Subject: Unattended soft serve kiosk, 200 a year

We run unattended food points in shopping centres and want a robotic soft serve ice cream kiosk to place there. A customer orders on a screen, watches the cup being filled and takes it away. No staff are on site except one attendant, who refills and washes it once a day. We need 200 kiosks a year.

It serves one mix, with a choice of three sauces and three dry toppings, within 30 seconds of the order. It holds 20 litres of mix and at least 120 cups. Our paper cup is 76 mm across the rim, 52 mm at the foot and 60 mm high, and nests at 6 mm. A full one weighs up to 0.3 kg. Hand it over between 700 and 1,000 mm above the floor. A customer's hand must never reach a moving mechanism. The screen is our standard 32 inch portrait touch monitor, with an image of 394 x 700 mm.

The kiosk may be 1,250 mm wide, and must roll through a doorway 900 mm wide and 2,100 mm high. It may weigh 400 kg, and must not tip on a 10 degree slope with its doors open. It stands indoors at up to 32 °C. Supply is 220 V, 10 A, at most 1,800 W, through a detachable lead with an IEC 60320 C19 connector.

Everything that touches mix must come out, or be within reach of a brush, without tools.

We can pay 9,000 euros a kiosk, ex works. You are a sheet-metal and machining shop without large presses, and we will fund tooling of 15,000 euros in all, so please plan around that.

**Design reasoning**

## What the brief asks of the machine

One cup visits five places: cup drop, mix, topping, sauce and hatch. The moving load is small (0.3 kg), so the hard loads lie elsewhere: stiff ice cream on the beater, refrigerant pressure round the freezing barrel, and 20 L of mix (220 N) high in the cabinet. Refilling from the front, washing without tools and keeping hands out decide most of the layout.

## Moving the cup

| Option | At the brief's limits | Verdict |
|---|---|---|
| Six-axis arm | Covers the stations, but is likely to cost several thousand of the 9,000 euros | Too dear |
| Turntable | Stations about 190 apart need a circle about 300 across. The rear outlets lie 300 further back, harder to refill, and the cup still needs a lift | Loses |
| Straight line with a lift | 750 across, 300 up; every outlet is near the front | Chosen |

The stations stand in one line, 250 in front of the cabinet's middle. The X rail lies below the window and the outlets above it, so the customer sees the lift travel in front of a slotted wall, but not the cup's filling (see the check).

## Stacking the cabinet

The condensing unit stands on the floor, the freezer on a deck at 965, the tank above it and the electrics at the top rear. A tank near the floor would be easier to fill, but its mix would climb over 600 mm of pipe to the barrel. Above the freezer, the path from tank floor to barrel bore is 161 mm. The price is a filling rim at 1,455.

Tank floor area is 500 x 300, so 20 L stands about 134 deep. The agitator's stand tube ends at 160, above the mix, and needs no shaft seal.

The frame is 30 x 30 x 2 tube. The worst deck rail sees about 350 N near mid-span: 350 x 1,017 / 4 = 89 N m, over 1,860 mm³ gives 48 N/mm².

## Freezing and drawing

The barrel has a 96 bore. Refrigerant winds round it in a channel of eight turns under a jacket 114 outside with a 2 wall. At 19 bar the jacket's hoop stress is 1.9 x 110 / (2 x 2) = 52 N/mm².

A 750 W motor at 1,400 rpm gives 5.1 N m. Through 7.5:1, at about 86% efficiency, the beater gets 33 N m at 187 rpm. Its 15.9 square drive then sees 4.81 x 33,000 / 15.9³ = 39 N/mm² in torsion.

The acetal head is held by four hand nuts. Mix at 2 bar on its 112 seal ring pushes with 2.0 kN, or 0.5 kN a stud. A piston in a 25 bore opens the outlet, and its nose sweeps the nozzle down to 0.2 above the star.

## What each axis needs and gets

| Axis | Needs | Gets |
|---|---|---|
| X | About 3.9 kg at 3 m/s² = 12 N, plus about 10 N drag | 40 N at 400 mm/s, NEMA 23 and belt |
| Z | About 1.2 kg = 12 N | 60 N at 120 mm/s, NEMA 17 and screw of lead 8 |
| Draw valve | 2 bar on a 25 bore = 98 N, plus seals | 400 N push rod |
| Beater | 33 N m | 33 N m rated, 50 peak |
| Shutter | About 4 N, plus guides | 45 N; stalls at 60 N |
| Cup separator | 47 cups weigh 1.8 N. Even friction as high as that, on an 18 radius, takes only 0.03 N m, plus the gears' drag | 1 N m |
| Turret, agitator, three augers | To be measured | 1 N m each |

X runs on a size 15 rail and Z on a size 12. The lift's 12 N, 120 in front of the 20 x 40 column's axis, bends its head by less than 0.1 mm.

## Keeping hands out

The cup rises into a closed booth behind the hatch. Its holder, 76 across, fills an 82 hole in the booth's floor, leaving a gap of 3 all round. A spring-driven bolt locks the shut shutter, and only its contacts let power through to X and Z. While the hatch is open those motors are dead, and the Z screw could run back under a push. A 0.25 N m brake therefore holds it: 2π x 0.25 / 0.008 = 196 N before friction helps. Pushed in the middle of the cup, a 3 mm arm under the holder would then be near its yield point: 196 x 84 / 75 = 220 N/mm². The arm is therefore 6 mm thick. Even if thread friction doubles the hold and the push lands on the holder's front edge, 38 further out, it sees 392 x 122 / 300 = 159 N/mm². Its two M4 screws, 6.5 behind the lift block's edge, would each pull 392 x 122 / 6.5 / 2 = 3.7 kN, near yield: they must become M5. The Z block would see 392 x 142 = 56 N m, where its size usually takes about 36, so it needs a larger rail. A light grid reverses the closing shutter.

## Cups, sauces and toppings

A turret carries four tubes of 40 cups; a stack is 60 + 39 x 6 = 294 high in a 320 tube. Five geared spirals lower the stack and push off one cup a turn. Three peristaltic pumps dose sauce and three augers dose toppings. One type of worm gear motor does six jobs, which keeps purchasing and spares simple.

## Materials and processes at 200 a year

| Family | Material | Process and what it asks |
|---|---|---|
| Frames, rails, sills, mullion | S235 | Tube and channel, bent or sawn, welded, powder coated; few sections |
| Skins, deck, booth, walls, electrical box | DC01, 1 to 2 | Laser and brake, with the cabinet's large corners rolled; straight folds |
| Tank, freezer case, shelves | 304 | Laser, roll or fold, weld |
| Barrel, beater shaft | 304 | Turned; the barrel's channel is cut like a thread |
| Head, piston, nozzle, augers, cup holder, separator housing | Acetal | Milled or turned |
| Scraper blades | Acetal | Sawn from extruded profile, which needs a small die |
| X beam, column, carriage, lift block | 6061-T6 | Sawn, laser-cut or milled, anodised |
| Separator gears and spirals | PA12 | Powder printed; no gear tooling |
| Hoppers | PP | Injection moulded; 1 degree draft, 2.5 wall |
| Shutter, bezel, hatch rim, turret discs | Acrylic | Laser or router |
| Tank coil | Copper | Tube bent |

Pressed body panels would use up the tooling money, and the shop has no large press. The hopper alone gets a mould: there are 600 a year, and its spout, bearing boss and drafted walls come out in one piece.

Condensing unit, motors, ball rails, pumps, monitor, locks, castors and drip pans are bought. The inlet is a C20, to suit the lead.

## Cables and hoses

Leads leave the electrical box through grommets and run down behind the tank. A drag chain takes them to the carriage, and hanging loops cross the door hinges. Sauce and drain lines are silicone hose; refrigerant lines are brazed copper.

## Building and servicing

The cabinet is welded and coated first. Then come the X axis, the walls and the Z column; condensing unit, freezer and tank; electrics; cup, sauce and topping units; and last the doors and back panels.

For washing, the attendant opens the left door, then the main one, which it holds shut. Head, beater with its seal and blades, piston, pump head and paddle come out by hand. Tank, feed tube and barrel are brushed in place.

## Check against the brief

| Target | Verdict |
|---|---|
| 200 a year | Met: the processes suit it |
| 1,250 wide; doorway 900 x 2,100 | Met: 1,093 wide over hinges, 814 deep over bezel and screws, 1,965 high; for a deeper hatch see hands below |
| 400 kg | Met: 320 kg |
| 20 L, 120 cups | Met: 24 L to the stand tube's top; 160 cups |
| One mix, three sauces, three toppings | Met |
| 0.3 kg cup | Met: see Z above |
| Customer watches the filling | Missed: at the screen one looks down at about 45 degrees. Under the window's top at 917 that shows nothing above 767 on the cup line, 150 behind, but the rim is at 850 to 940. The outlets must come down, or window and screen go up |
| 30 s | To be tested. X 3.8, Z 5.3, valve 4, draw up to 9 (0.3 L at the pump's 2 L/min), shutter and bolt 2.7, cup, topping and sauce 3: up to 28 s before acceleration |
| Handover at 700 to 1,000 | Met: cup foot at 785, rim at 845 |
| Hands kept out | Missed at the shutter, met for the cup handler. A hand can touch the closing shutter, so its light grid and 60 N stall are to be tested. That misses your "never": the grid must move out in front and halt the shutter before a hand arrives. How far out is to be worked out, and deepens the hatch; the doorway leaves only 86 for that and for play on both sides, so a hatch that needs more must come off to pass it |
| 32 inch monitor | Met for the image: 394 x 700 opening. The 424 x 730 housing is assumed; please send its drawing |
| 10 degree slope | To be tested; estimate 12 degrees |
| 32 °C | To be tested; each side has 0.062 m² of air slots |
| 220 V, 10 A, 1,800 W | To be tested. Ratings add up to 750 + 700 + 350 = 1,800 W, with losses on top, so the controller must slow the compressor while the beater works hard |
| C19 lead | Met |
| Washing without tools | Met on the mix's own path: hand nuts, pull pin, thumb screws. Missed for mix that weeps past the seal: its tray is screwed down under the freezer, and must be made to slide out |
| 9,000 euros; 15,000 of tooling | Not costed: parts, labour and tools must be added up before release. Served by the two-axis handler, laser-cut sheet, repeated parts, a single mould and one profile die |

Trade-offs, and what they still ask:

- Mix has to be lifted to 1,455. All 20 L at once would be 22 kg at shoulder height, so each kiosk needs a 3 L jug, which isn't in the model yet: seven fills of about 4 kg.
- The beater needs its full rated torque, so only its short peak is in reserve. This stays open: the torque must be measured in stiff ice cream, and if it is higher, the gearbox needs more than 7.5:1.
- The wall behind the cup line is slotted so that the chamber dries, which also lets dust through to open food. I can't leave it so: the slots need a washable filter.
- On an uneven floor two diagonal castors may carry the whole kiosk. With mix that is 342 / 2 = 171 kg each, 21 over the rating of a lighter castor for 150, and a broken one could tip the kiosk. I therefore pay for castors rated for 200 kg. They must be no more than 103 high, as taller ones would cost some of the slope's margin.

The model that follows still has its light grid behind the shutter. I won't release it before the grid stands out in front and the other changes named above are made.

design.py (build123d, millimetres) builds the pieces and their assembly, and ends with product, the parts list, where each made piece names the folder of its shop programs. Its other words: bodies: what moves as one, the first standing still; joins: how the copies of a body hold; joints: a tree, each at 0 in the pose drawn; stops: copies that meet at the end of a range; loops: pins that close a linkage; couples: gears, screws, belts and cables; cables: drawn only; order: each copy with the way it comes from, and how far; show: about six seconds of the product at work; carries: the load of its use; yearly: how many are made in a year; spec: the ratings, loads, sizes and flows of such a product; drives: what moves each axis; tools: tool points with their payload. Part 1 of 6:

FILE: design.py
"""Soft serve kiosk: welded cabinet with two doors, X-Z cup handler, freezer, cup dropper, sauce and topping units."""

import functools
import math

from build123d import *


RIGHT, LEFT, BACK, FRONT, UP, DOWN = (1, 0, 0), (-1, 0, 0), (0, 1, 0), (0, -1, 0), (0, 0, 1), (0, 0, -1)
SIDES = (-1, 1)
CUT = Mode.SUBTRACT
CLEAR = {3: 3.4, 4: 4.5, 5: 5.5, 6: 6.6, 8: 9}  # clearance holes
PITCH = {3: 0.5, 4: 0.7, 5: 0.8, 6: 1, 8: 1.25}
PILOT, SMALL_PILOT = 3.2, 2.3  # for tapping screws 4.2 and 2.9
CLINCH = {3: 4.2, 4: 5.4, 5: 6.4}  # holes for self-clinching nuts


def grid(xs, ys):
    return [(x, y) for x in xs for y in ys]


def square(a, b=None):
    """The four corners of a hole pattern."""
    return grid((-a / 2, a / 2), (-(b or a) / 2, (b or a) / 2))


def row(pitch, count, middle=0):
    return [middle + (k - (count - 1) / 2) * pitch for k in range(count)]


def polar(r, degrees, x=0, y=0):
    return x + r * math.cos(math.radians(degrees)), y + r * math.sin(math.radians(degrees))


# Cabinet
WIDTH, DEPTH, HEIGHT, CORNER = 1080, 800, 1850, 130
FLOOR = 115  # underside of the cabinet
TOP, MID = FLOOR + HEIGHT, FLOOR + HEIGHT / 2
TUBE, TUBE_WALL, TUBE_R = 30, 2, 3  # square tube of all frames
BOW_R = CORNER - TUBE / 2
SHELL_T, BACK_T, PLATE_T = 1.5, 1, 2  # skins, back panels, inner plates
FACE_T, RIM_H, RIM_T, SKIN_T, DOOR_GAP = 1, 15, 2, 2, 14  # raised panel, its rim, door skin, gasket gap
FACE_Y = -DEPTH / 2
SKIN_Y = FACE_Y + FACE_T + RIM_H
DOOR_Y = SKIN_Y + SKIN_T
CAB_Y, REAR_Y = DOOR_Y + TUBE + DOOR_GAP, DEPTH / 2 - BACK_T
CAB_MID_Y, RAIL_L = (CAB_Y + REAR_Y) / 2, REAR_Y - CAB_Y - 2 * TUBE
HOOP_X, HOOP_Z = WIDTH / 2 - SHELL_T - TUBE / 2, HEIGHT / 2 - SHELL_T - TUBE / 2
INNER_X, BASE_Z = HOOP_X - TUBE / 2, FLOOR + SHELL_T + TUBE
CAP_LEG = 170  # roof and floor pan reach this far round the sides
WALL_Z, DECK_Z, TANK_RAIL_Z = 300, 965, 1230  # wall's lower edge, top of the deck, top of the tank rails
DECK_UNDER = DECK_Z - PLATE_T
DECK_RAIL_YS, TANK_RAIL_YS = (62, 230), (45, 290)
DECK_LIP, DECK_FRONT = 22, CAB_Y + 1
CASTOR_X, CASTOR_YS = 370, (-288, 320)
CASTOR_HOLES, CASTOR_W, CASTOR_L, CASTOR_PLATE, CASTOR_WHEEL, CASTOR_TRAIL = square(60, 80), 85, 100, 5, 75, 20
CASTOR_PAD_T, NUT_PAD_T, PLUG_WELDS = 12, 8, (-20, 20)
CASTOR_H = FLOOR - CASTOR_PAD_T
SILL_XS, SILL_W, SILL_WALL = (-CASTOR_X, 20, CASTOR_X), 80, 4
MULLION_X, MULLION_W = -205, 35  # its web, and the flanges that the locks catch
SLOT_L, SLOT_W, SLOT_PITCH, SLOT_COLUMN, SLOT_GROUP = 70, 8, 20.5, 118, 200
WALL_Y, WALL_T, WALL_SPLIT, WALL_END = -70, 1, -200, 505
WALL_KNEE, WALL_SPLAY, WALL_SLOTS = 317, 12, (75, 650)  # where the wall turns forward; middle of its slots
WALL_SCREW_XS, WALL_RAIL_ZS = (-490, -256, -160, 60, 280), (WALL_Z + TUBE / 2, DECK_UNDER - TUBE / 2)
SEAM_SCREWS = grid(row(250, 4), [8])  # each back panel's edge on the rail behind their seam
BACK_SCREWS = grid((-HOOP_X, HOOP_X), row(275, 3, 375)) + grid(row(300, 3), [HOOP_Z])
INLET_AT, INLET_HOLES, INLET_FACE = (-465, 780), row(42, 2), REAR_Y - TUBE_R  # IEC 60320 C20 inlet
INTAKE_AT, INTAKE_SLOT, INTAKE_SLOTS = (175, 515), 46, grid(row(50, 6), row(12, 29))  # 0.062 m2 for the condenser in each side
TRAY_AT, TRAY_W, TRAY_D, TRAY_H = (-52, -180), 376, 200, 58  # over its runners
RUNNER_LIP, FLOOR_DRAINS = 15, (-120, -40, 150)
DRIP_PAN_AT, HATCH_PAN_AT = (150, -250), (-355, -250)
LANE_Y, GROMMET_L, GROMMET_W = 344, 124, 30  # all leads run down behind the tank
GROMMETS, BOX_GROMMETS = grid((-400, 445), [LANE_Y]), grid((-140, 400), [LANE_Y])  # in the deck and in the electrical box
BOOTH_W, BOOTH_YS, BOOTH_Z, BOOTH_H, BOOTH_LIP, BOOTH_WAY = 200, (-368.5, -189), 777, 258, 10, 82  # closed booth behind the hatch; the cup holder fills the hole in its floor
GRID_Y, GRID_Z, GRID_L, GRID_HOLES, GRID_LEAD = -355, 910, 230, (-50, 90), 105  # light grid across the booth's mouth
SERVICE_Z, SERVICE_H = 1590, 260
SERVICE_X, SERVICE_W = (MULLION_X - MULLION_W - INNER_X) / 2, INNER_X + MULLION_X - MULLION_W
HMI_AT, STOP_AT, INTERLOCK_AT, HMI_HOLES = (0, 40), (-40, -85), (80, -85), square(170, 96)
SWITCH_PLATE, SWITCH_Z = 50, 1750  # on the mullion, for the main door's switch
EARTHS = {"plate": (-138, 1800), "left": (-480, 1500), "main": (440, 1640), "upper": (-460, 1400), "lower": (-460, 720)}

# Doors: outlines are corners (x, height, radius), counter-clockwise from the front
EDGE_X, EDGE_LOW, EDGE_HIGH, EDGE_R = WIDTH / 2 - 5, FLOOR + 5, TOP - 5, CORNER - 5  # the black frame shows 5 all round
SPLIT_X, SPLIT_END, SPLIT_KNEES, SPLIT_GAP = -219, -325, (316, 1824), 4
LEFT_PANEL = [(-EDGE_X, EDGE_LOW, EDGE_R), (SPLIT_END, EDGE_LOW, 8), (SPLIT_X, SPLIT_KNEES[0], 30), (SPLIT_X, SPLIT_KNEES[1], 30), (SPLIT_END, EDGE_HIGH, 8), (-EDGE_X, EDGE_HIGH, EDGE_R)]
MAIN_SKIN = [(SPLIT_END + SPLIT_GAP, EDGE_LOW, 2), (EDGE_X, EDGE_LOW, EDGE_R), (EDGE_X, EDGE_HIGH, EDGE_R), (SPLIT_END + SPLIT_GAP, EDGE_HIGH, 2), (SPLIT_X + SPLIT_GAP, SPLIT_KNEES[1], 30), (SPLIT_X + SPLIT_GAP, SPLIT_KNEES[0], 30)]
TOP_PANEL = [(-252, EDGE_HIGH, 8), (-181, 1875, 25), (531, 1875, 8), (482, EDGE_HIGH, EDGE_R)]
BOTTOM_PANEL = [(-274, EDGE_LOW, 8), (466, EDGE_LOW, EDGE_R), (518, 178, 8), (-185, 257, 40)]
RIGHT_PANEL = [(-168, 314, 60), (EDGE_X - 1, 232, 10), (EDGE_X - 1, 1813, 75), (-168, 1813, 65)]
WINDOW = [(-103, 440, 90), (368, 385, 35), (368, 917, 100), (-103, 917, 95)]
PANELS = {"left": LEFT_PANEL, "right": RIGHT_PANEL, "top": TOP_PANEL, "bottom": BOTTOM_PANEL}
DATUMS = {"left": (-373, MID), "right": (183, MID), "top": (140, 1918), "bottom": (120, 170), "main": (107, MID), "window": (132, 660)}
BUSHES = {"left": grid((-490, -250), (450, 1100, 1700)), "right": grid((-140, 480), (395, 980, 1740)), "top": [(-150, 1905), (400, 1905)], "bottom": [(-150, 190), (380, 168)]}
MAIN_BUSHES, BUSH_D = BUSHES["right"] + BUSHES["top"] + BUSHES["bottom"], 12
LIGHT_W, LIGHT_H, LIGHT_FEEDS = 10, 13, ((470, 1870), (460, 189))
STILE_X = -217  # both skins lie on it, so the left door holds the main door shut
GLASS_T, GLASS_LAP, GLASS_FOAM, SCREEN_GAP = 5, 12, 7, 1
SCREEN_AT, SCREEN_W, SCREEN_H = (112, 1394), 394, 700
BEZEL_W, BEZEL_H, BEZEL_BASE, BEZEL_STEP_W, BEZEL_STEP_H, BEZEL_STEP_R, BEZEL_T = 462, 782, 4, 430, 750, 20, 10
MONITOR_W, MONITOR_H, MONITOR_D, MONITOR_HOLES = 424, 730, 50, grid((-224, 224), row(300, 3))
HATCH_X, HATCH_Z, HATCH_W, HATCH_H, HATCH_BAND, HATCH_T, HATCH_WALL, HATCH_SPIGOT = -373, 905, 160, 250, 20, 7, 5, 17.5
LOCK_X, LOCK_ZS, LOCK_HEAD, LOCK_D, LOCK_FLATS = -266, (320, 1800), 36, 22, 20
LOCK_GRIP, LOCK_CAM, CAM_T, CAM_WASHER_T, LOCK_SPACER, LOCK_WAY = CAB_Y + TUBE_WALL - FACE_Y, 40, 4, 1.2, 30, 23
HINGE_ZS, HINGE_L, HINGE_D, HINGE_PIN = row(460, 4, MID), 60, 14, 8
HINGE_Y, LEFT_HINGE_X, MAIN_HINGE_X = CAB_Y - DOOR_GAP / 2, -546, 533
SHUTTER_W, SHUTTER_H, SHUTTER_T, SHUTTER_Z, SHUTTER_TRAVEL, SHUTTER_EDGE = 190, 290, 4, 772, 260, 8
SHUTTER_Y, SHUTTER_TOP = DOOR_Y + 3, SHUTTER_Z + SHUTTER_H
GUIDE_X, GUIDE_L, GUIDE_T, GUIDE_Z, GUIDE_HOLES = 101, 560, 10, 1040, row(250, 3)
YOKE_W, YOKE_LEG, YOKE_HOLES = 72, 28, [(-22, -18), (22, -18)]
BOLT_X, BOLT_Y, BOLT_Z, BOLT_D, BOLT_TRAVEL, BOLT_HOLES = 65, -366, 1048, 8, 8, (10, 60)  # the shutter's lock on the booth's roof
MAIN_SWING, STAY_PINS = 95, ((283, DOOR_Y + TUBE / 2), (300, CAB_Y + TUBE / 2))  # the stay's pins under the top tubes of door and cabinet
STAY_W, STAY_T, STAY_BOSS_D, STAY_BOSS_H, STAY_SHOULDER, STAY_WASHER_T = 24, 6, 20, 12, 10, 1.6

# Cup handler
CUP_Y, CUP_Z, CUP_RIM, CUP_FOOT, CUP_H, CUP_NEST = -250, 580, 76, 52, 60, 6  # cup line and paper cup
DROP_X, SAUCE_X, FREEZER_X, TOPPING_X = -135, 15, 130, 377  # stations
X_TRAVEL, Z_RANGE = TOPPING_X - HATCH_X, (0, 300)
X_MID, X_RAIL_Y, X_RAIL_L = HATCH_X + X_TRAVEL / 2, -95, 820
BEAM_L, BEAM_H, BEAM_W, BEAM_WALL, BEAM_Y, BEAM_BOLT_Y = 960, 100, 50, 5, -75, -116
BEAM_TOP = BASE_Z + BEAM_H
RAIL_15 = dict(width=15, height=15, pitch=60, screw=4, head=7.5, sink=5.3, top=28, gap=4.3, block=34, length=61.4, holes=26, deep=5)
RAIL_12 = dict(width=12, height=8, pitch=25, screw=3, head=6, sink=4.5, top=13, gap=3, block=27, length=45.4, holes=20, deep=3.5)
X_RAIL_HOLES, Z_RAIL_HOLES = row(RAIL_15["pitch"], 14), row(RAIL_12["pitch"], 15)
X_DOWELS, Z_DOWELS = grid(row(720, 2), [RAIL_15["width"] / 2 + 2]), grid([RAIL_12["width"] / 2 + 2], row(300, 2))  # each rail is pushed against two dowels
CARRIAGE_Z, CARRIAGE_T = BEAM_TOP + RAIL_15["top"], 8
CARRIAGE = [(-28, -62, 6), (28, -62, 6), (28, 36, 6), (-28, 36, 6)]
CARRIAGE_DOWELS, CARRIAGE_DOWEL = grid(row(36, 2), [-RAIL_15["block"] / 2 - 4]), 8  # below they bear on the rail's block, above on the column
CARRIAGE_BELT_HOLES, CARRIAGE_CHAIN_HOLES = [(-12, 27), (12, 27)], [(-12, -54), (12, -54)]
PULLEY_X, PULLEY_Y, PULLEY_TEETH, PULLEY_OD, BELT_W, BELT_T, BELT_PITCH = 453, -43, 30, 18.6, 10, 0.7, 2
BELT_Z, BELT_BACK_Y, CLAMP_HOLES = BEAM_TOP + 16.5, PULLEY_Y - PULLEY_OD / 2 - BELT_T, grid((-12, 12), (-8, 8))
CLAMP_L, CLAMP_H, CLAMP_T, CLAMP_GROOVE = 38, 24, 5, 0.5  # the groove is shallower than the belt
BRACKET_T, BUFFER_H, BUFFER_Z = 3, 10, 21.5
STOP_X = X_TRAVEL / 2 + RAIL_15["length"] / 2 + BUFFER_H
END_HOLES, HOME_Y = [(-18, -57), (16, -57)], -110
NEMA23_SIDE, NEMA23_HOLES, NEMA23_PILOT, NEMA17_SIDE, NEMA17_L, NEMA17_HOLES, NEMA17_PILOT = 56.4, square(47.14), 38.1, 42.3, 48, square(31), 22
COLUMN_W, COLUMN_D, COLUMN_Y, COLUMN_HOLES = 40, 20, -130, (-12, 12)
COLUMN_FOOT, COLUMN_FRONT = CARRIAGE_Z + CARRIAGE_T, COLUMN_Y - COLUMN_D / 2
HOLDER_D, HOLDER_H, HOLDER_FLOOR, HOLDER_POST = 76, 38, 10, 100  # on its posts it rises into the booth, and the arm stays below
HOLDER_HOLES, HOLDER_DRAINS = ([polar(r, a + 120 * k) for k in range(3)] for r, a in ((18, 90), (19, 30)))
ARM_W, ARM_T, ARM_HOLES = 50, 6, (-17, 17)  # a hand may push on the cup while the brake holds the lift
LIFT_TOP, LIFT_H, LIFT_T, LIFT_BLOCK = CUP_Z - HOLDER_FLOOR - HOLDER_POST - ARM_T, 40, 13, 15  # the rail's block sits 15 above its foot
LIFT_Z, LIFT_Y = LIFT_TOP - LIFT_H, COLUMN_FRONT - RAIL_12["top"]
COLUMN_TOP, Z_RAIL_L = LIFT_TOP + Z_RANGE[1] + BUFFER_H, 360
Z_MOTOR_Z = LIFT_Z + Z_RANGE[0] - BUFFER_H - BRACKET_T
Z_BRAKE_D, Z_BRAKE_L = 42, 30  # the screw runs back, so a spring brake holds the lift while the hatch is open
MOUNT_REACH, MOUNT_HOLES, MOUNT_BUFFER, MOUNT_SENSOR = 30, (14, 26), -19, -31  # bracket of both screw motors
SCREW_X, SCREW_LEAD, NUT_HOLES, NUT_BORE = COLUMN_W / 2 + MOUNT_REACH, 8, [polar(8, a) for a in (45, 135, 225, 315)], 10.5
SHUTTER_MOTOR_Z = SHUTTER_TOP + BRACKET_T + SHUTTER_TRAVEL + BUFFER_H + BRACKET_T
TROUGH_Y, TROUGH_H, TROUGH_ENDS = -150, 16, (-20, 440)  # for the drag chain
TROUGH_WALLS = (-187, -134)  # the front one stops the drip pan, whose rim so stays out of the carriage's way
CHAIN_DROP = 34

# Freezer
FREEZER_Z, HEAD_Y = 1046, -205  # the barrel's axis and the face that the head seats on
BORE, BARREL_L, BARREL_SPIGOT, BARREL_COLLAR, BARREL_WAIST, BARREL_TAIL = 96, 320, 102, 109.8, 101, 104
COLLAR_Y, TAIL_Y, INLET_Y, REGISTER = 8, 278, 300, 2  # along the barrel; its tail stands in the rear plate
CHANNEL_LEAD, CHANNEL_W, CHANNEL_TURNS, HEADERS = 24, 21, 8, ((26, 52), (218, 248))  # the refrigerant winds round the barrel at 4 m/s and carries its oil along
JACKET_D, JACKET_WALL, JACKET_ENDS, JACKET_PORTS = 114, 2, (14, 270), (40, 240)
PORT_D, PORT_L, PORT_SEATS = 12, 50, (48.5, 55.3)
CASE, CASE_T, CASE_FOOT, CASE_HOLES = 160, 1.5, 24, grid((-93, 93), (40, 290))
FRONT_PLATE_T, REAR_PLATE_T, GEARBOX_FLANGE, PROBE_Y = 8, 10, 8, 305
STUDS, REDUCER_HOLES, REDUCER_PILOT, HEAD_SEAT, PILOT_L = square(110), square(136, 90), 60, 97, 3  # pilots centre both of the beater's bearings
HEAD_PILOT, SEAT_L = HEAD_SEAT - 0.15, PILOT_L + 0.5
PAN_AT, PAN_W, PAN_L, PAN_H, PAN_DRAIN = (FREEZER_X, -27), 224, 404, 9, (TRAY_AT[0] + FLOOR_DRAINS[-1], 150)  # tray under the freezer
SPOUT_WAY = (76, 62)  # in the deck, in front of that tray
HEAD_SIDE, HEAD_R, HEAD_T, HEAD_BOSS, HEAD_D = 140, 18, 22, 56, 68
HEAD_SWITCH, HEAD_SWITCH_D, HEAD_SWITCH_PITCH, HEAD_SWITCH_ENDS, HEAD_SWITCH_EAR = (-42, 87), 8, 1, (-16, 20), 10  # a reed switch in the front plate stops the beater when the head is off
HEAD_MAGNET, MAGNET_D, MAGNET_L = (HEAD_SWITCH[0], 62), 10, 15  # it lies in the head's seat, outside the O-ring, beside that switch
VALVE_Y, VALVE_BORE, VALVE_PORT, VALVE_PORT_Z, VALVE_TRAVEL = CUP_Y - HEAD_Y, 25, 20, -34, 40
RELIEF_D, RELIEF_ZS, RELIEF_RAMP, VALVE_MOUTH = 27, (-45, -19), 30, 28  # the O-rings enter on a ramp, and pass the port without touching its edge
GROOVE_D, GROOVE_W, GROOVE_DEPTH, JOURNAL_D, JOURNAL_L = 112, 5.4, 3, 16, 13  # O-ring 106 x 4; the beater's front bearing
NOZZLE_THREAD, NOZZLE_PITCH, NOZZLE_IN, NOZZLE_OUT, NOZZLE_D, NOZZLE_BORE, NOZZLE_CORE = 30, 1.5, 12, 8, 38, 20, 16
PISTON_D, PISTON_L, PISTON_GROOVES, PISTON_ROOT, PISTON_GROOVE_W = 24.9, 160, (7, 52), 20, 4  # O-rings 19 x 3
STAR_T = 3
NOSE_D, NOSE_L = NOZZLE_BORE - 0.4, NOZZLE_IN + NOZZLE_OUT - STAR_T - 0.2  # the piston's nose sweeps the nozzle out down to the star
CLEVIS_D, CLEVIS_L, CLEVIS_W, CLEVIS_DEPTH, CLEVIS_PIN = 29.6, 26, 8.4, 18, 11  # its top takes the push rod's tongue and a pull pin
NOZZLE_Z = FREEZER_Z - HEAD_SIDE / 2
PISTON_Z = NOZZLE_Z + NOZZLE_IN
PUSHER_SPAN, PUSHER_EYE, FORK_Z, FORK_HOLES = 56, 190, 82, grid((-16, 16), (14, 38))  # push rod and its fork
SHAFT_D, SHAFT_L, DRIVE_D, DRIVE_SQUARE, DRIVE_L, SHAFT_CONE = 25, 370, 20, 16, 40, (335, 345)  # the seal slides on over the cone
SPIDER_T, SPIDER_R, SPIDER_YS, ARM_ANGLES = 5, 37.5, (12, 67, 80, 300), (0, 120, 240)
BAR_W, BAR_T, BAR_R, BAR_L, HELIX_WIRE = 10, 6, 43, 235, 8
BLADE_L = SPIDER_YS[3] - SPIDER_YS[2] - SPIDER_T - 1
BLADE = [(3.05, 43.4), (3.05, 33), (3.6, 32), (4.35, 32), (4.35, 42.5), (9, 43.8), (11, 46), (10.4, 46.6), (8, 45.6), (5, 45.2), (2.5, 45.8)]  # half its section; it lies loose on its bar, floats 0.6 out to the wall and lifts off for washing
WORM_Z, WORM_Y, WORM_RATIO = 50, 94, 7.5  # size 50 worm reducer
REDUCER_Y = HEAD_Y + BARREL_L + REAR_PLATE_T
TANK_AT, TANK_L, TANK_W, TANK_H, TANK_T, TANK_R = (FREEZER_X, 150, 1255), 500, 300, 200, 1.2, 25
TANK_FOAM, TANK_LIP, TANK_FOOT, TANK_PROBE, TANK_LEVEL, LID_FOAM = 22, 12, 24, (120, 5), (190, 5), 13
TANK_OUTLET, FEED_L, UNION_SOCKET = (0, HEAD_Y + INLET_Y - TANK_AT[1]), 95, 14  # straight above the barrel's inlet
TANK_SCREW_X, COIL_D, COIL_YS, COIL_X, COIL_DROP, COIL_BEND = TANK_L / 2 + TANK_FOAM + 14, 8, (-115, -25, 35, 95), 220, 67, 16
PUMP_AT, PUMP_BOSS_D, PUMP_BOSS_L, PUMP_CAN, PUMP_SCREWS = (20, 145), 64, 26, 40, row(52, 2)  # the pump hangs inside the cold tank, on its front wall
STIR_AT, STAND_D, STAND_H, STIR_D, STIR_TOP, STIR_FLATS, STIR_POST, STIR_POSTS = (-125, 5), 18, 160, 14, 165, 8, 28, row(64, 2)  # agitator
PADDLE_R, PADDLE_H, PADDLE_NECK, PADDLE_LIFT = 100, 50, 36, 8
VALVES_AT, VALVES_HOLES, REGULATOR_AT, REGULATOR_HOLES = (450, 150), [(0, -52), (0, 52)], (310, 140), [(0, -27), (0, 27)]
UNIT_AT, UNIT_HOLES = ((SILL_XS[0] + SILL_XS[1]) / 2, 175), square(SILL_XS[1] - SILL_XS[0], 350)  # condensing unit
SILL_BOLT_YS = (BEAM_BOLT_Y, *(UNIT_AT[1] + y for _, y in UNIT_HOLES[:2]))
UNIT_H, DUCT_X, DUCT_W, DUCT_ZS = 400, -400.5, 320, (164, 700)  # leads the left side's air to the condenser
DUCT_SCREWS = grid([-200], row(160, 2))  # in the condenser's top
COMPRESSOR_AT, DRIER_AT, ACCUMULATOR_AT, KNOB_Y = (45, 20), (180, 110), (185, -55), -100

# Cup dropper
MODULE, BACKLASH, RING_INNER, RING_OUTER, SPIRAL_TEETH, PINION_TEETH = 1.5, 0.2, 90, 100, 18, 20
SPIRAL_R, PINION_R = MODULE * (RING_INNER - SPIRAL_TEETH) / 2, MODULE * (RING_OUTER + PINION_TEETH) / 2
SPIRAL_ANGLES, EAR_ANGLES, EAR_R = (0, 72, 144, 216, 288), (90, 210, 330), 89
HOUSING_D, HOUSING_H, HOUSING_FLOOR, CUP_WAY = 168, 38, 7, 80
RING_SEAT, RING_SKIRT, RING_FACE, RING_SKIRT_D, RING_BORE = 24, 3, 10.5, 148, 140
SPIRAL_D, SPIRAL_L, SPIRAL_DEPTH, PIN_D = 36, 16.5, 2.7, 6
STRIP_Z, STRIP_LEAD = 9, 11.5  # below this the groove is steeper
HOUSING_Z, SPIRAL_H = DECK_UNDER - HOUSING_H, HOUSING_H - HOUSING_FLOOR - 0.5
GEAR_MOTOR_HOLES, GEAR_MOTOR_BOSS, CROSS_PIN_D, CROSS_PIN_L, CROSS_PIN_Z = grid((13, -35), (-15, 15)), 14, 3, 16, 10
TURRET_R, TURRET_DISC, TURRET_DISC_T, CUP_TUBE, CUP_TUBE_WALL, CUP_TUBE_L = 80, 270, 5, 86, 3, 320
TURRET_Y, TUBE_ANGLES = CUP_Y + TURRET_R, (0, 90, 180, 270)
STANDOFF_H, MAGAZINE_D, STANDOFFS = 40, 276, [polar(130, a) for a in (45, 135, 185, 325)]
MAGAZINE_Z, MAGAZINE_WAY, FLAG_R, FLAG_ANGLE = DECK_Z + STANDOFF_H, 84, 112, -8  # four steel flags mark the turret's index
INDEX_AT, STACK_SENSOR = polar(FLAG_R, 45 + FLAG_ANGLE), (0, -MAGAZINE_D / 2 - 2 * PLATE_T, -12)  # the turret turns only when the working stack has sunk under this sensor
HUB_D, HUB_L, HUB_FLANGE, HUB_FLANGE_T, HUB_SCREW_Z, HUB_HOLES = 24, 22, 50, 8, 6, [polar(18.5, a) for a in (90, 210, 330)]
HUB_Z = MAGAZINE_Z + PLATE_T + 1
MARK_R, MARK_D, MARK_L, PINION_FACE, PINION_DROP = 8, 3, 8, 8.5, 4.5  # the spirals' timing hole; in the first one's stands a steel pin, which an inductive sensor finds once a turn
TURN_SENSOR, LAST_CUPS_Z = (DROP_X + SPIRAL_R + MARK_R, CUP_Y), HOUSING_Z + HOUSING_FLOOR + SPIRAL_L - CUP_H + 2.25

# Toppings and sauces
HOPPER_XS, HOPPER_Y, HOPPER_L, HOPPER_WALL, HOPPER_R, HOPPER_DRAFT = row(75, 3), -140, 160, 2.5, 3.5, 1
HOPPER_SECTION = [(20, -21, 8), (20.5, 8, 10), (33.5, 60, 10), (36, 200, 0)]  # half its outside, about the auger
SPOUT_D, SPOUT_BORE, SPOUT_L, BOSS_D, BOSS_L = 35, 30.6, 25, 23, 21.5
SHELF_Z, SHELF_W, SHELF_FRONT, SHELF_BACK, SHELF_HOLES = 1062, 230, -228, -24, row(75, 4)
AUGER_Z, AUGER_Y = SHELF_Z - HOPPER_SECTION[0][1], HOPPER_Y + HOPPER_L / 2 - HOPPER_WALL - 0.2
AUGER_D, AUGER_CORE, AUGER_JOURNAL, AUGER_LEAD, AUGER_FLIGHT, AUGER_L, AUGER_HUB = 30, 10, 17.7, 18, 3, 178, 37
AUGER_BORE, AUGER_BORE_L, AUGER_SLOT, AUGER_SLOT_L, HOPPER_GUIDE_X = 8.5, 13, 3.4, 8.5, 21.6  # it slides onto the motor's shaft and cross pin
RETAINER_Z, RETAINER_ROOT, RETAINER_W, LID_T = -26, 15, 2.5, 3  # an O-ring keeps the auger in its hopper; the lid and its spigot
HOPPER_STOP_D, HOPPER_STOP_L, HOPPER_STOP_Y = 3, 200, -221.6  # a hopper's nose is lifted over this rod and drawn forward
AUGER_STARTS = [12 + AUGER_LEAD * k for k in range(10)]
CHUTE_TOP, CHUTE_H, CHUTE_SLOPE, CHUTE_MOUTH, CHUTE_DROP, CHUTE_D, CHUTE_T = 210, 110, 50, 30, 45, 44, 1  # it ends in an upright spout, and lifts out of the deck
CHUTE_Y, CHUTE_KNEE = SHELF_FRONT - 0.5 - CHUTE_D / 2, CHUTE_H - (CHUTE_TOP - CHUTE_MOUTH) / 2 * math.tan(math.radians(CHUTE_SLOPE))
RACK_AT, RACK_W, RACK_D, RACK_H, RACK_HOLES = (-390, 22), 214, 196, 345, grid((-80, 80), (-184, -22))
SAUCE_XS, SAUCE_PUMP_Z, SAUCE_PUMP_HOLES, BOTTLE_Y = row(68, 3), 305, [(0, -28), (0, 28)], -104
SAUCE_NOZZLES = [polar(11, a, SAUCE_X, CUP_Y) for a in (90, 210, 330)]
SAUCE_NOZZLE = [(1.5, -26), (2.5, -26), (3, -12), (4, -11), (4, -2), (3.2, -2), (3.2, 0), (6.5, 0), (6.5, 20), (3, 20), (3, 30), (1.5, 30)]
LAMPS, LAMP_HOLES = ((130, -180), (130, -320)), row(280, 2)  # UV-C lamp and chamber light

# Electrical box: closed toward the food, vented to the back
PANEL_Y, PANEL_Z, PANEL_W, PANEL_H = REAR_Y - TUBE - PLATE_T, 1715, 1060, 350
BOX_W, BOX_D, BOX_LIP, BOX_VENTS = 956, 135, 20, (((-20, 1645), 3), ((160, 1800), 1))
COVER_X, COVER_HOLES, FLAP_W, FLAP_H = BOX_W / 4 + 1, grid(row(215, 3), row(326, 2)), 50, 60
DIN_AT, DIN_L, DIN_HOLES = (-310, 1800), 300, row(284, 2)  # EN 60715 rail 35 x 7.5
BREAKER_X, CONTACTOR_XS, TERMINALS_X, BUFFER_X = -425, (-383, -341), -280, -210
FLAP_AT = (BREAKER_X + COVER_X, DIN_AT[1] - PANEL_Z)  # over the breaker; in the other cover, over the board's programming plug
SUPPLY_AT, SUPPLY_HOLES = (-10, 1800), square(150, 50)
COMPUTER_AT, COMPUTER_HOLES = (330, 1800), square(196, 80)
INVERTER_AT, INVERTER_HOLES = (-420, 1645), [(0, -77), (0, 77)]
DRIVERS, DRIVER_HOLES = [(x, 1645) for x in row(55, 3, -280)], [(0, -56), (0, 56)]
BOARD_AT, BOARD_W, BOARD_H, BOARD_T, BOARD_LIFT = (295, 1645), 260, 130, 1.6, 10
BOARD_HOLES = grid(row(125, 3), row(120, 2))
STANDBY = ("Push rod", "Barrel valve", "Tank valve", "Stop loop")  # these outputs stay live when the contactor drops
OUTPUTS = (*STANDBY, "Sauce 1", "Sauce 2", "Sauce 3", "Turret", "Separator", "Auger 1", "Auger 2", "Auger 3", "Agitator", "Shutter lock", "UV lamp", "Lights", "Mix pump")
INPUTS = ("Shutter home", "Shutter shut", "Hatch", "Index", "Low cups", "Separator turn", "X home", "Z home", "Cup", "Low mix", "Barrel probe", "Tank probe")
OUTPUT_XS = dict(zip(OUTPUTS, row(13, 9, -62) + row(14, 8, 62)))  # plugs along the board's lower edge
INPUT_XS = dict(zip(INPUTS, row(18, 6, -60) + row(18, 6, 60)))  # and along its upper edge
PLUG_Y, SIDE_PLUG_X = 58, 123
LEFT_PLUGS, RIGHT_PLUGS = {"Supply": 38, "Steppers": 6, "Inverter": -16}, {"Drives supply": 42, "Computer": 24, "Service screen": 6, "Programmer": -20}


# Sketch and feature helpers


def at(point, way=UP, across=None):
    """A place whose z points along way, and whose x points across."""
    return Location(Plane(point, across or (BACK if abs(way[0]) > 0.9 else RIGHT), way))


def facing(x, z, y=0):
    """An upright sketch plane that takes sizes of the front, for a piece whose origin lies at x, z."""
    return Plane((-x, y, -z), RIGHT, FRONT)


def turns(corners, closed):
    """For each corner: its point, the ways in and out, and the angle turned to the left."""
    points = [Vector(*c[:2]) for c in corners]
    for k, p in enumerate(points):
        come, go = (p - points[k - 1]), (points[(k + 1) % len(points)] - p)
        come, go = go if k == 0 and not closed else come, come if k == len(points) - 1 and not closed else go
        come, go = come.normalized(), go.normalized()
        yield p, come, go, math.atan2(come.cross(go).Z, come.dot(go))


def inset(corners, by, closed=True):
    """The same line of corners, moved to its left."""
    moved = []
    for c, (p, come, go, angle) in zip(corners, turns(corners, closed)):
        q = p + Vector(0, 0, 1).cross((come + go).normalized()) * (by / math.cos(angle / 2))
        moved.append((q.X, q.Y, max(c[2] - math.copysign(by, angle), 0) if len(c) > 2 and c[2] else 0))
    return moved


def outline(corners):
    """A face from corners (x, y) or (x, y, radius)."""
    pieces = []
    for c, (p, come, go, angle) in zip(corners, turns(corners, True)):
        reach = (c[2] if len(c) > 2 else 0) * math.tan(abs(angle) / 2)
        pieces.append((p - come * reach, p + go * reach, come))
    edges = []
    for (start, end, come), following in zip(pieces, pieces[1:] + pieces[:1]):
        if (end - start).length > 1e-6:
            edges.append(Edge.make_tangent_arc(start, come, end))
        if (following[0] - end).length > 1e-6:
            edges.append(Edge.make_line(end, following[0]))
    return Face(Wire(edges))


def strip(corners, t):
    """The section of a bent sheet. The metal lies left of the corners; a bend without a radius has t inside."""
    line = [(*c[:2], 0 if abs(angle) < 1e-9 else c[2] if len(c) > 2 else 2 * t if angle > 0 else t) for c, (_, _, _, angle) in zip(corners, turns(corners, False))]
    return outline(line + inset(line, t, False)[::-1])


def flange(a, b, out, way, leg, t):
    """Bends the edge a-b of a plate's outer face: 2 t further out, and leg along way."""
    a, b, out, way = Vector(a), Vector(b), Vector(out).normalized(), Vector(way)
    section = Plane(a, out, out.cross(way)) * strip([(0, 0), (2 * t, 0), (2 * t, leg)], t)
    extrude(section, amount=(b - a).length, dir=(b - a).normalized())


def pan(w, d, h, t, way, sides=(RIGHT, BACK, LEFT, FRONT)):
    """A folded box, w x d outside, whose floor has its outer face on z = 0."""
    reach = {s: (w if s[0] else d) / 2 - (2 * t if s in sides else 0) for s in (RIGHT, BACK, LEFT, FRONT)}
    xs, ys = (-reach[LEFT], reach[RIGHT]), (-reach[FRONT], reach[BACK])
    block(*xs, *ys, 0, way[2] * t)
    for s in sides:
        ends = [(s[0] * reach[s], y, 0) for y in ys] if s[0] else [(x, s[1] * reach[s], 0) for x in xs]
        flange(*ends, s, way, h, t)


def block(x0, x1, y0, y1, z0, z1, mode=Mode.ADD):
    with Locations(((x0 + x1) / 2, (y0 + y1) / 2, (z0 + z1) / 2)):
        Box(abs(x1 - x0), abs(y1 - y0), abs(z1 - z0), mode=mode)


def rods(d, points, way, length, mode=Mode.ADD):
    with Locations(*[at(p, way) for p in points]):
        Cylinder(d / 2, length, align=(Align.CENTER, Align.CENTER, Align.MIN), mode=mode)


def holes(d, points, way, depth):
    rods(d, points, way, depth, CUT)


def blind(d, points, way, depth):
    """Tapped blind holes: the thread, and the core hole three pitches deeper."""
    holes(d, points, way, depth)
    holes(d - PITCH[d], points, way, depth + 3 * PITCH[d])


def on(z, points, dx=0, dy=0):
    return [(x + dx, y + dy, z) for x, y in points]


def up_at(y, points, dx=0, dz=0):
    return [(x + dx, y, z + dz) for x, z in points]


def circles(d, points, mode=CUT):
    with Locations(*points):
        Circle(d / 2, mode=mode)


def vents(middle, columns, groups, mode=CUT):
    """Groups of seven slots."""
    with Locations(*grid(row(SLOT_COLUMN, columns, middle[0]), [z for g in row(SLOT_GROUP, groups, middle[1]) for z in row(SLOT_PITCH, 7, g)])):
        SlotOverall(SLOT_L, SLOT_W, mode=mode)


def turned(profile, axis=Axis.Z):
    """Revolves a profile of (radius, length) corners about z or y."""
    revolve((Plane.XZ if axis == Axis.Z else Plane.XY) * outline(profile), axis)


def tube_section(w=TUBE, h=TUBE, wall=TUBE_WALL, r=TUBE_R):
    with BuildSketch() as section:
        RectangleRounded(w, h, r)
        RectangleRounded(w - 2 * wall, h - 2 * wall, r - wall, mode=CUT)
    return section.sketch.face()


def teeth(count, tip, root, thinner):
    """An involute wheel of 20 degrees, with a tooth on +x; tip and root in modules from the pitch circle."""
    r, pressure = MODULE * count / 2, math.radians(20)
    base, low, high = r * math.cos(pressure), r - root * MODULE, r + tip * MODULE
    involute = lambda a: math.tan(a) - a
    half = lambda q: math.degrees((math.pi * MODULE / 2 - thinner) / (2 * r) + involute(pressure) - involute(math.acos(min(base / q, 1))))
    start, edges = max(base, low), []
    for k in range(count):
        point = lambda q, side, tooth=k: polar(q, 360 * tooth / count + side * half(q))
        for side in SIDES:
            edges.append(Edge.make_three_point_arc(point(start, side), point((start + high) / 2, side), point(high, side)))
            if low < start:
                edges.append(Edge.make_line(point(low, side), point(start, side)))
        edges += [Edge.make_line(point(high, -1), point(high, 1)), Edge.make_line(point(low, 1), point(low, -1, k + 1))]
    return Face(Wire(edges))


def helical_groove(section, lead, radius, starts, place=Location()):
    """Cuts a groove of that (radius, height) section, one turn from each start."""
    turn = Solid.sweep(Plane.XZ * outline(section), Wire([Edge.make_helix(lead, lead, radius)]), is_frenet=True)
    for z in starts:
        add(place * Pos(0, 0, z) * turn, mode=CUT)


def moved(place, points):
    return [tuple((place * Pos(*p)).position) for p in points]


# Cabinet

BOW = [(-HOOP_X, 0), (-HOOP_X, HOOP_Z), (HOOP_X, HOOP_Z), (HOOP_X, 0)]
DOOR_BOW_Z = HEIGHT / 2 - TUBE / 2
LEFT_BOW, MAIN_BOW = ([(reach, -DOOR_BOW_Z), (0, -DOOR_BOW_Z), (0, DOOR_BOW_Z), (reach, DOOR_BOW_Z)] for reach in (WIDTH / 2 - TUBE / 2 + SPLIT_END - 5, SPLIT_END - WIDTH / 2 + TUBE / 2))
SEPARATOR_MOTOR = at((DROP_X - PINION_R, CUP_Y, DECK_Z), DOWN, FRONT)
SEPARATOR_MOTOR_HOLES = [p[:2] for p in moved(SEPARATOR_MOTOR, on(0, GEAR_MOTOR_HOLES[1:]))]  # the fourth would lie over the ring gear
SEPARATOR_EARS = [polar(EAR_R, a, DROP_X, CUP_Y) for a in EAR_ANGLES]
UPPER_NUTS, RACK_NUTS = SEPARATOR_EARS + [(x + u, y) for x, y in LAMPS for u in LAMP_HOLES], [(RACK_AT[0] + x, RACK_AT[1] + y) for x, y in RACK_HOLES]
DECK_NUTS = [(DROP_X + x, TURRET_Y + y) for x, y in STANDOFFS] + [(FREEZER_X + x, HEAD_Y + y) for x, y in CASE_HOLES]


def bent_tube(corners):
    with BuildPart() as bow:
        with BuildLine(Plane.XZ) as path:
            FilletPolyline(*corners, radius=BOW_R)
        start = Vector(corners[0][0], 0, corners[0][1])
        sweep(Plane(start, BACK, Vector(corners[1][0], 0, corners[1][1]) - start) * tube_section(), path.wire())
    return bow.part


def make_front_bow():
    return bent_tube(BOW)


def make_rear_bow():
    with BuildPart() as bow:
        add(bent_tube(BOW))
        holes(PILOT, up_at(TUBE / 2, BACK_SCREWS), FRONT, TUBE_WALL)
    return bow.part


def make_side_rail():
    with BuildPart() as rail:
        extrude(Plane.XZ * tube_section(), amount=RAIL_L / 2, both=True)
    return rail.part


def make_cross_rail():
    with BuildPart() as rail:
        extrude(Plane.YZ * tube_section(), amount=INNER_X, both=True)
        holes(PILOT, [(x, -TUBE / 2, 0) for x in WALL_SCREW_XS], BACK, TUBE_WALL)
    return rail.part


def make_tank_rail():
    with BuildPart() as rail:
        extrude(Plane.YZ * tube_section(), amount=INNER_X, both=True)
        holes(PILOT, [(TANK_AT[0] + s * TANK_SCREW_X, 0, TUBE / 2) for s in SIDES], DOWN, TUBE_WALL)
    return rail.part


def make_back_rail():
    with BuildPart() as rail:
        extrude(Plane.YZ * tube_section(), amount=INNER_X, both=True)
        holes(PILOT, [(x, TUBE / 2, s * z) for x, z in SEAM_SCREWS for s in SIDES], FRONT, TUBE_WALL)
    return rail.part


def make_sill():
    """All three sills have the holes of X beam, chain trough and condensing unit."""
    with BuildPart() as sill:
        extrude(Plane.XZ * tube_section(SILL_W, TUBE, SILL_WALL, SILL_WALL + 1), amount=RAIL_L / 2, both=True)
        holes(CLEAR[8], on(TUBE / 2, grid((0, *PLUG_WELDS), SILL_BOLT_YS), 0, -CAB_MID_Y), DOWN, SILL_WALL)
        holes(4, [(0, TROUGH_Y - CAB_MID_Y, TUBE / 2)], DOWN, SILL_WALL)
    return sill.part


def make_nut_pad():  # plug-welded through two holes of the sill, which are drawn open
    with BuildPart() as pad:
        with BuildSketch():
            RectangleRounded(60, 30, 4)
            Circle(8 / 2, mode=CUT)
        extrude(amount=NUT_PAD_T)
    return pad.part


def make_castor_pad():
    with BuildPart() as pad:
        with BuildSketch():
            RectangleRounded(CASTOR_W, CASTOR_L, 8)
            circles(8, CASTOR_HOLES)
        extrude(amount=CASTOR_PAD_T)
    return pad.part


def make_mullion():
    with BuildPart() as mullion:
        with BuildSketch():
            Rectangle(MULLION_W, TUBE, align=(Align.MAX, Align.MIN))
            with Locations((-TUBE_WALL, TUBE_WALL)):
                Rectangle(MULLION_W, TUBE - 2 * TUBE_WALL, align=(Align.MAX, Align.MIN), mode=CUT)
        extrude(amount=HOOP_Z - TUBE / 2, both=True)
    return mullion.part


def make_roof():
    with BuildPart() as roof:
        with BuildSketch(Plane.XZ):
            add(strip([(WIDTH / 2, -CAP_LEG), (WIDTH / 2, 0, CORNER + SHELL_T), (-WIDTH / 2, 0, CORNER + SHELL_T), (-WIDTH / 2, -CAP_LEG)], SHELL_T))
        extrude(amount=(REAR_Y - CAB_Y) / 2, both=True)
    return roof.part


def make_floor_pan():
    with BuildPart() as floor:
        add(make_roof(), rotation=(0, 180, 0))
        with BuildSketch(Plane((0, -CAB_MID_Y, 0))):
            with Locations(TRAY_AT):
                circles(30, grid(FLOOR_DRAINS, [0]), Mode.ADD)
        extrude(amount=SHELL_T, mode=CUT)
    return floor.part


def make_side_panel():
    with BuildPart() as panel:
        with BuildSketch(Plane.YZ):
            Rectangle(REAR_Y - CAB_Y, HEIGHT - 2 * CAP_LEG)
            with Locations(*[(INTAKE_AT[0] - CAB_MID_Y + y, INTAKE_AT[1] - MID + z) for y, z in INTAKE_SLOTS]):
                SlotOverall(INTAKE_SLOT, SLOT_W, mode=CUT)
        extrude(amount=SHELL_T / 2, both=True)
    return panel.part


def back_panel(lower):
    """Half of the back, drawn as the upper one; the lower one is fitted upside down."""
    with BuildPart() as panel:
        with BuildSketch(Plane.XZ):
            add(outline([(-WIDTH / 2 + 1, 0.5, 2), (WIDTH / 2 - 1, 0.5, 2), (WIDTH / 2 - 1, HEIGHT / 2 - 1, CORNER), (-WIDTH / 2 + 1, HEIGHT / 2 - 1, CORNER)]))
            circles(CLEAR[5], BACK_SCREWS + SEAM_SCREWS)
            if lower:
                vents((-120, 650), 5, 2)
                with Locations((-INLET_AT[0], MID - INLET_AT[1])):
                    RectangleRounded(56, 36, 6, mode=CUT)
            else:
                vents((0, 100), 6, 1)
                vents((0, 660), 6, 1)
        extrude(amount=-BACK_T)
    return panel.part


def make_upper_back_panel():
    return back_panel(False)


def make_lower_back_panel():
    return back_panel(True)


def make_inlet_plate():
    """Welded to the rear bow, so that the inlet stays wired when the back comes off."""
    with BuildPart() as plate:
        with BuildSketch():
            add(outline([(-INNER_X - INLET_AT[0], -30), (40, -30, 4), (40, 30, 4), (-INNER_X - INLET_AT[0], 30)]))
            RectangleRounded(33, 25, 2, mode=CUT)
            circles(3, grid(INLET_HOLES, [0]))
        extrude(amount=-PLATE_T)
    return plate.part


def make_deck():
    side, front, lip = HOOP_X + 8, CAB_Y + TUBE + 1, DECK_FRONT + 2 * PLATE_T
    lip_x, booth = (MULLION_X + 3, INNER_X - 3), [HATCH_X + s * BOOTH_W / 2 for s in SIDES]
    with BuildPart() as deck:
        with BuildSketch():
            add(outline([(-side, front), (booth[0], front), (booth[0], BOOTH_YS[1]), (booth[1], BOOTH_YS[1]), (booth[1], front), (lip_x[0], front, 3), (lip_x[0], lip), (lip_x[1], lip), (lip_x[1], front, 3), (side, front), (side, REAR_Y - TUBE), (-side, REAR_Y - TUBE)]))
            circles(CUP_WAY, [(DROP_X, CUP_Y)])
            with Locations((FREEZER_X, PAN_AT[1] - PAN_L / 2 - SPOUT_WAY[1] / 2)):
                RectangleRounded(*SPOUT_WAY, 6, mode=CUT)
            circles(PORT_D + 2, [PAN_DRAIN])
            with Locations((TOPPING_X, CHUTE_Y)):
                RectangleRounded(CHUTE_MOUTH + 2 * CHUTE_T + 1, CHUTE_D + 1, 0.5, mode=CUT)
            with Locations(*GROMMETS):
                RectangleRounded(GROMMET_L, GROMMET_W, 8, mode=CUT)
            circles(GEAR_MOTOR_BOSS, [(DROP_X - PINION_R, CUP_Y)])
            circles(CLEAR[4], SEPARATOR_MOTOR_HOLES)
            circles(8.4, SAUCE_NOZZLES)
            circles(5, [TURN_SENSOR])
            circles(PIN_D + 0.4, [polar(SPIRAL_R, a, DROP_X, CUP_Y) for a in SPIRAL_ANGLES])
            circles(CLINCH[5], DECK_NUTS)
            circles(CLINCH[4], UPPER_NUTS + RACK_NUTS)
            circles(PILOT, [(TOPPING_X + x, SHELF_BACK + 18) for x in SHELF_HOLES])
            for middle, pattern in ((REGULATOR_AT, REGULATOR_HOLES), (VALVES_AT, VALVES_HOLES)):
                with Locations(middle):
                    circles(PILOT, pattern)
        extrude(amount=PLATE_T)
        flange((lip_x[0], lip, 0), (lip_x[1], lip, 0), FRONT, UP, DECK_LIP, PLATE_T)
    return deck.part


def clinch_nut(d, body):
    with BuildPart() as nut:
        turned([(d / 2, -0.9), (CLINCH[d] / 2, -0.9), (CLINCH[d] / 2, 0), (body / 2, 0), (body / 2, 2), (d / 2, 2)])
    return nut.part


def make_clinch_nut():
    return clinch_nut(5, 8.7)


def make_small_clinch_nut():
    return clinch_nut(4, 7.9)


def make_pickup_hood():
    """Floor, back and roof of the booth, about the hole in its floor."""
    t, (front, back) = SHELL_T, (y - CUP_Y for y in BOOTH_YS)
    with BuildPart() as hood:
        with BuildSketch(Plane.YZ):
            add(strip([(front + t, -BOOTH_LIP), (front + t, 0), (back, 0), (back, BOOTH_H), (front, BOOTH_H)], t))
        extrude(amount=BOOTH_W / 2 - t, both=True)
        holes(BOOTH_WAY, [(0, 0, 0)], UP, t)
        holes(CLEAR[4], [(BOLT_X, BOLT_Y + y - CUP_Y, BOOTH_H) for y in BOLT_HOLES], DOWN, t)
    return hood.part


def make_booth_side():
    front, back = (y - CUP_Y for y in BOOTH_YS)
    with BuildPart() as side:
        with BuildSketch(Plane.YZ):
            add(outline([(front, -BOOTH_LIP, 1), (back, -BOOTH_LIP, 3), (back, BOOTH_H, 3), (front, BOOTH_H, 1)]))
            with Locations((GRID_Y - CUP_Y, GRID_Z - BOOTH_Z)):
                circles(CLEAR[4], grid([0], GRID_HOLES))
                circles(8, [(0, GRID_LEAD)])
        extrude(amount=SHELL_T / 2, both=True)
    return side.part


def make_light_grid():
    """Sender or receiver; x is upward, and it looks along z."""
    with BuildPart() as bar:
        block(-GRID_L / 2, GRID_L / 2, -8, 8, 0, 12)
        block(5 - GRID_L / 2, GRID_L / 2 - 5, -3, 3, 11.5, 12, CUT)  # window
        rods(7, [(GRID_LEAD, 0, 0)], DOWN, SHELL_T)  # strain relief
        holes(4, on(0, grid(GRID_HOLES, [0])), UP, 8)
    return bar.part


BOLT_FOOT = BOOTH_Z + BOOTH_H - BOLT_Z


def make_shutter_lock():
    """About its bolt, which a spring drives out along z and a solenoid draws back."""
    with BuildPart() as case:
        block(-14, 14, BOLT_FOOT, -BOLT_FOOT, -70, 0)
        holes(BOLT_D + 0.1, [(0, 0, 0)], DOWN, 22)
        holes(16.2, [(0, 0, -22)], DOWN, 20 + BOLT_TRAVEL)
        holes(4, [(0, BOLT_FOOT, -z) for z in BOLT_HOLES], BACK, 8)
    return case.part


def make_shutter_bolt():
    r, tip = BOLT_D / 2, BOLT_Y - SHUTTER_Y + 1
    with BuildPart() as bolt:
        turned([(0, -42), (8, -42), (8, -22), (r, -22), (r, tip - 1), (r - 1, tip), (0, tip)])
    return bolt.part

def make_service_plate():
    with BuildPart() as plate:
        with BuildSketch(Plane.XZ):
            Rectangle(SERVICE_W, SERVICE_H)
            with Locations(HMI_AT):
                circles(CLEAR[4], HMI_HOLES)
                RectangleRounded(80, 40, 8, mode=CUT)
            circles(22.3, [STOP_AT, INTERLOCK_AT])  # IEC 60947-5-1 panel holes
        extrude(amount=-PLATE_T)
    return plate.part


def make_switch_plate():
    with BuildPart() as plate:
        with BuildSketch():
            Rectangle(SWITCH_PLATE, SWITCH_PLATE)
            Circle(22.3 / 2, mode=CUT)  # IEC 60947-5-1 panel hole
        extrude(amount=PLATE_T)
    return plate.part


def make_earth_stud():  # with its ring lug and serrated nut, as one piece
    with BuildPart() as stud:
        turned([(0, 0), (5.5, 0), (5.5, 3), (4, 3), (4, 8), (2.5, 8), (2.5, 10), (0, 10)])
    return stud.part


def make_electrical_plate():
    """Back, top and bottom of the box, with two ears that are welded to the rear bow."""
    t, half = PLATE_T, PANEL_H / 2
    with BuildPart() as plate:
        with BuildSketch(Plane.YZ):
            add(strip([(-BOX_D, BOX_LIP - half), (-BOX_D, -half), (t, -half), (t, half), (-BOX_D, half), (-BOX_D, half - BOX_LIP)], t))
        extrude(amount=BOX_W / 2, both=True)
        block(-PANEL_W / 2, PANEL_W / 2, 0, t, 10 - half, 110)
        with BuildSketch(facing(0, PANEL_Z)):
            for d, middles, pattern in ((PILOT, [DIN_AT], [(x, 0) for x in DIN_HOLES]), (CLEAR[4], [SUPPLY_AT], SUPPLY_HOLES), (PILOT, [COMPUTER_AT], COMPUTER_HOLES), (PILOT, [INVERTER_AT], INVERTER_HOLES), (PILOT, DRIVERS, DRIVER_HOLES), (CLINCH[3], [BOARD_AT], BOARD_HOLES)):
                with Locations(*middles):
                    circles(d, pattern, Mode.ADD)
            for middle, columns in BOX_VENTS:
                vents(middle, columns, 1, Mode.ADD)
        extrude(amount=-t, mode=CUT)
        with BuildSketch(Plane((0, -PANEL_Y, -half))):
            with Locations(*BOX_GROMMETS):
                RectangleRounded(GROMMET_L, GROMMET_W, 8)
        extrude(amount=t, mode=CUT)
        holes(PILOT, [p for s in SIDES for p in up_at(-BOX_D, COVER_HOLES, s * COVER_X)], BACK, t)
    return plate.part


def make_box_end():
    with BuildPart() as end:
        block(-PLATE_T / 2, PLATE_T / 2, -BOX_D, 0, -PANEL_H / 2, PANEL_H / 2)
    return end.part


def make_box_cover():
    with BuildPart() as cover:
        with BuildSketch(Plane.XZ):
            RectangleRounded(2 * COVER_X - 0.4, PANEL_H, 2)
            circles(CLEAR[4], COVER_HOLES)
            with Locations(FLAP_AT):
                RectangleRounded(FLAP_W, FLAP_H, 3, mode=CUT)
        extrude(amount=BACK_T)
    return cover.part


def make_cover_flap():  # frame and hinged flap as one piece
    with BuildPart() as flap:
        with BuildSketch():
            RectangleRounded(FLAP_W + 8, FLAP_H + 16, 4)
        extrude(amount=8)
        block(-FLAP_W / 2, FLAP_W / 2, -FLAP_H / 2, FLAP_H / 2, 0, 6, CUT)
    return flap.part


def make_slotted_wall():
    with BuildPart() as wall:
        with BuildSketch(Plane((-WALL_KNEE, 0, 0))):
            add(strip([(WALL_END, -(WALL_END - WALL_KNEE) * math.tan(math.radians(WALL_SPLAY))), (WALL_KNEE, 0), (WALL_SPLIT + 0.5, 0)], WALL_T))
        extrude(amount=DECK_UNDER - 1 - WALL_Z)
        with BuildSketch(facing(WALL_KNEE, WALL_Z)):
            with Locations(*grid(row(SLOT_COLUMN, 4, WALL_SLOTS[0]), [z for g in row(SLOT_GROUP, 3, WALL_SLOTS[1]) for z in row(SLOT_PITCH, 7, g)])):
                SlotOverall(SLOT_L, SLOT_W)
            circles(CLEAR[4], grid(WALL_SCREW_XS[2:], WALL_RAIL_ZS), Mode.ADD)
        extrude(amount=WALL_T, mode=CUT)
    return wall.part


def make_hatch_wall():
    with BuildPart() as wall:
        with BuildSketch(facing(WALL_SPLIT, WALL_Z)):
            add(outline([(x, z, 2) for x, z in ((-WALL_END, WALL_Z), (WALL_SPLIT - 0.5, WALL_Z), (WALL_SPLIT - 0.5, DECK_UNDER - 1), (-WALL_END, DECK_UNDER - 1))]))
            circles(CLEAR[4], grid(WALL_SCREW_XS[:2], WALL_RAIL_ZS))
        extrude(amount=WALL_T)
    return wall.part


def make_tray_runner():
    with BuildPart() as runner:
        with BuildSketch(Plane.XZ):
            add(strip([(RUNNER_LIP, 0), (0, 0), (0, -TRAY_H), (RUNNER_LIP, -TRAY_H)], SHELL_T))
        extrude(amount=TRAY_D / 2, both=True)
    return runner.part


def make_condensate_tray():  # it slides out to the front; its four corners are welded watertight, and are drawn as folded
    with BuildPart() as tray:
        pan(TRAY_W - 2 * SHELL_T - 2, TRAY_D, TRAY_H - 6, BACK_T, UP)
    return tray.part


def make_castor():  # plate, cast fork and brake pedal; the fork swivels, but is drawn fast
    top = CASTOR_H - CASTOR_PLATE - 3
    half = [(17, 78), (17, 10), (32, 10, 4), (34, 36), (42, 38), (42, 78, 20), (36, top, 4)]
    with BuildPart() as castor:
        with BuildSketch(Plane.XZ.offset(30)):
            add(outline(half + [(-c[0], *c[1:]) for c in half[::-1]]))
        extrude(amount=-60)
        with BuildSketch(Plane.YZ):
            add(outline([(-40, 0), (4, 0), (-30, 60), (-40, 60)]))
        extrude(amount=50, both=True, mode=CUT)
        block(-14, 14, 30, 74, 80, 84)
        rods(58, [(0, 0, top)], UP, 3)
        with BuildSketch(Plane.XY.offset(CASTOR_H)):
            RectangleRounded(CASTOR_W, CASTOR_L, 8)
            circles(CLEAR[8], CASTOR_HOLES)
        extrude(amount=-CASTOR_PLATE)
        rods(12, [(-37, CASTOR_TRAIL, CASTOR_WHEEL / 2)], RIGHT, 74)
    return castor.part


def make_castor_wheel():
    with BuildPart() as wheel:
        turned([(6, -16), (CASTOR_WHEEL / 2, -16, 4), (CASTOR_WHEEL / 2, 16, 4), (6, 16)])
    return wheel.part


def make_door_gasket():  # it is hollow and 19 thick, and is drawn solid, as the locked doors squeeze it, to 14
    with BuildPart() as gasket:
        with BuildSketch(Plane.XZ):
            RectangleRounded(2 * INNER_X + 20, 2 * HOOP_Z - TUBE + 20, BOW_R - 5)
            RectangleRounded(2 * INNER_X + 6, 2 * HOOP_Z - TUBE + 6, BOW_R - 12, mode=CUT)
        extrude(amount=DOOR_GAP)
    return gasket.part


def make_grommet():  # its lower lip, which springs out under the deck, is left off
    with BuildPart() as grommet:
        with BuildSketch():
            RectangleRounded(GROMMET_L + 6, GROMMET_W + 6, 11)
        extrude(amount=2)
        with BuildSketch():
            RectangleRounded(GROMMET_L, GROMMET_W, 8)
        extrude(amount=-4)
        with BuildSketch():
            RectangleRounded(GROMMET_L - 4, GROMMET_W - 4, 6)
        extrude(amount=4, both=True, mode=CUT)
    return grommet.part


def gastronorm(length, depth):
    """EN 631 pan, 162 wide."""
    with BuildPart() as dish:
        with BuildSketch():
            RectangleRounded(length - 40, 122, 25)
        extrude(amount=depth, taper=-3)
        with BuildSketch(Plane.XY.offset(depth - 1)):
            RectangleRounded(length, 162, 15)
        extrude(amount=1)
        with BuildSketch(Plane.XY.offset(1)):
            RectangleRounded(length - 42, 120, 24)
        extrude(amount=depth, taper=-3, mode=CUT)
    return dish.part


def make_drip_pan():
    return gastronorm(530, 100)


def make_hatch_pan():
    return gastronorm(176, 65)


# Doors


def make_left_door_frame():
    return bent_tube(LEFT_BOW)


def make_main_door_frame():
    return bent_tube(MAIN_BOW)


def make_stile():
    with BuildPart() as stile:
        extrude(tube_section(), amount=HEIGHT / 2 - TUBE, both=True)
    return stile.part


def hatch_opening(grown):
    SlotOverall(HATCH_H + 2 * grown, HATCH_W + 2 * grown, rotation=90, mode=CUT)


def make_left_skin():
    with BuildPart() as skin:
        with BuildSketch(facing(*DATUMS["left"])):
            add(outline(LEFT_PANEL))
            with Locations((HATCH_X, HATCH_Z)):
                hatch_opening(HATCH_WALL + 1)
            circles(LOCK_WAY, [(LOCK_X, z) for z in LOCK_ZS])
            circles(CLEAR[4], BUSHES["left"])
            circles(SMALL_PILOT, [(HATCH_X + s * GUIDE_X, GUIDE_Z + z) for s in SIDES for z in GUIDE_HOLES])
            circles(PILOT, [(HATCH_X, SHUTTER_MOTOR_Z + z) for z in MOUNT_HOLES])
        extrude(amount=SKIN_T)
    return skin.part


def make_main_skin():
    with BuildPart() as skin:
        with BuildSketch(facing(*DATUMS["main"])):
            add(outline(MAIN_SKIN))
            add(outline(inset(WINDOW, -2)), mode=CUT)
            with Locations(SCREEN_AT):
                RectangleRounded(MONITOR_W + 4, MONITOR_H + 4, 4, mode=CUT)
                circles(PILOT, MONITOR_HOLES)
            circles(CLEAR[4], MAIN_BUSHES)
            circles(8, LIGHT_FEEDS)
        extrude(amount=SKIN_T)
    return skin.part
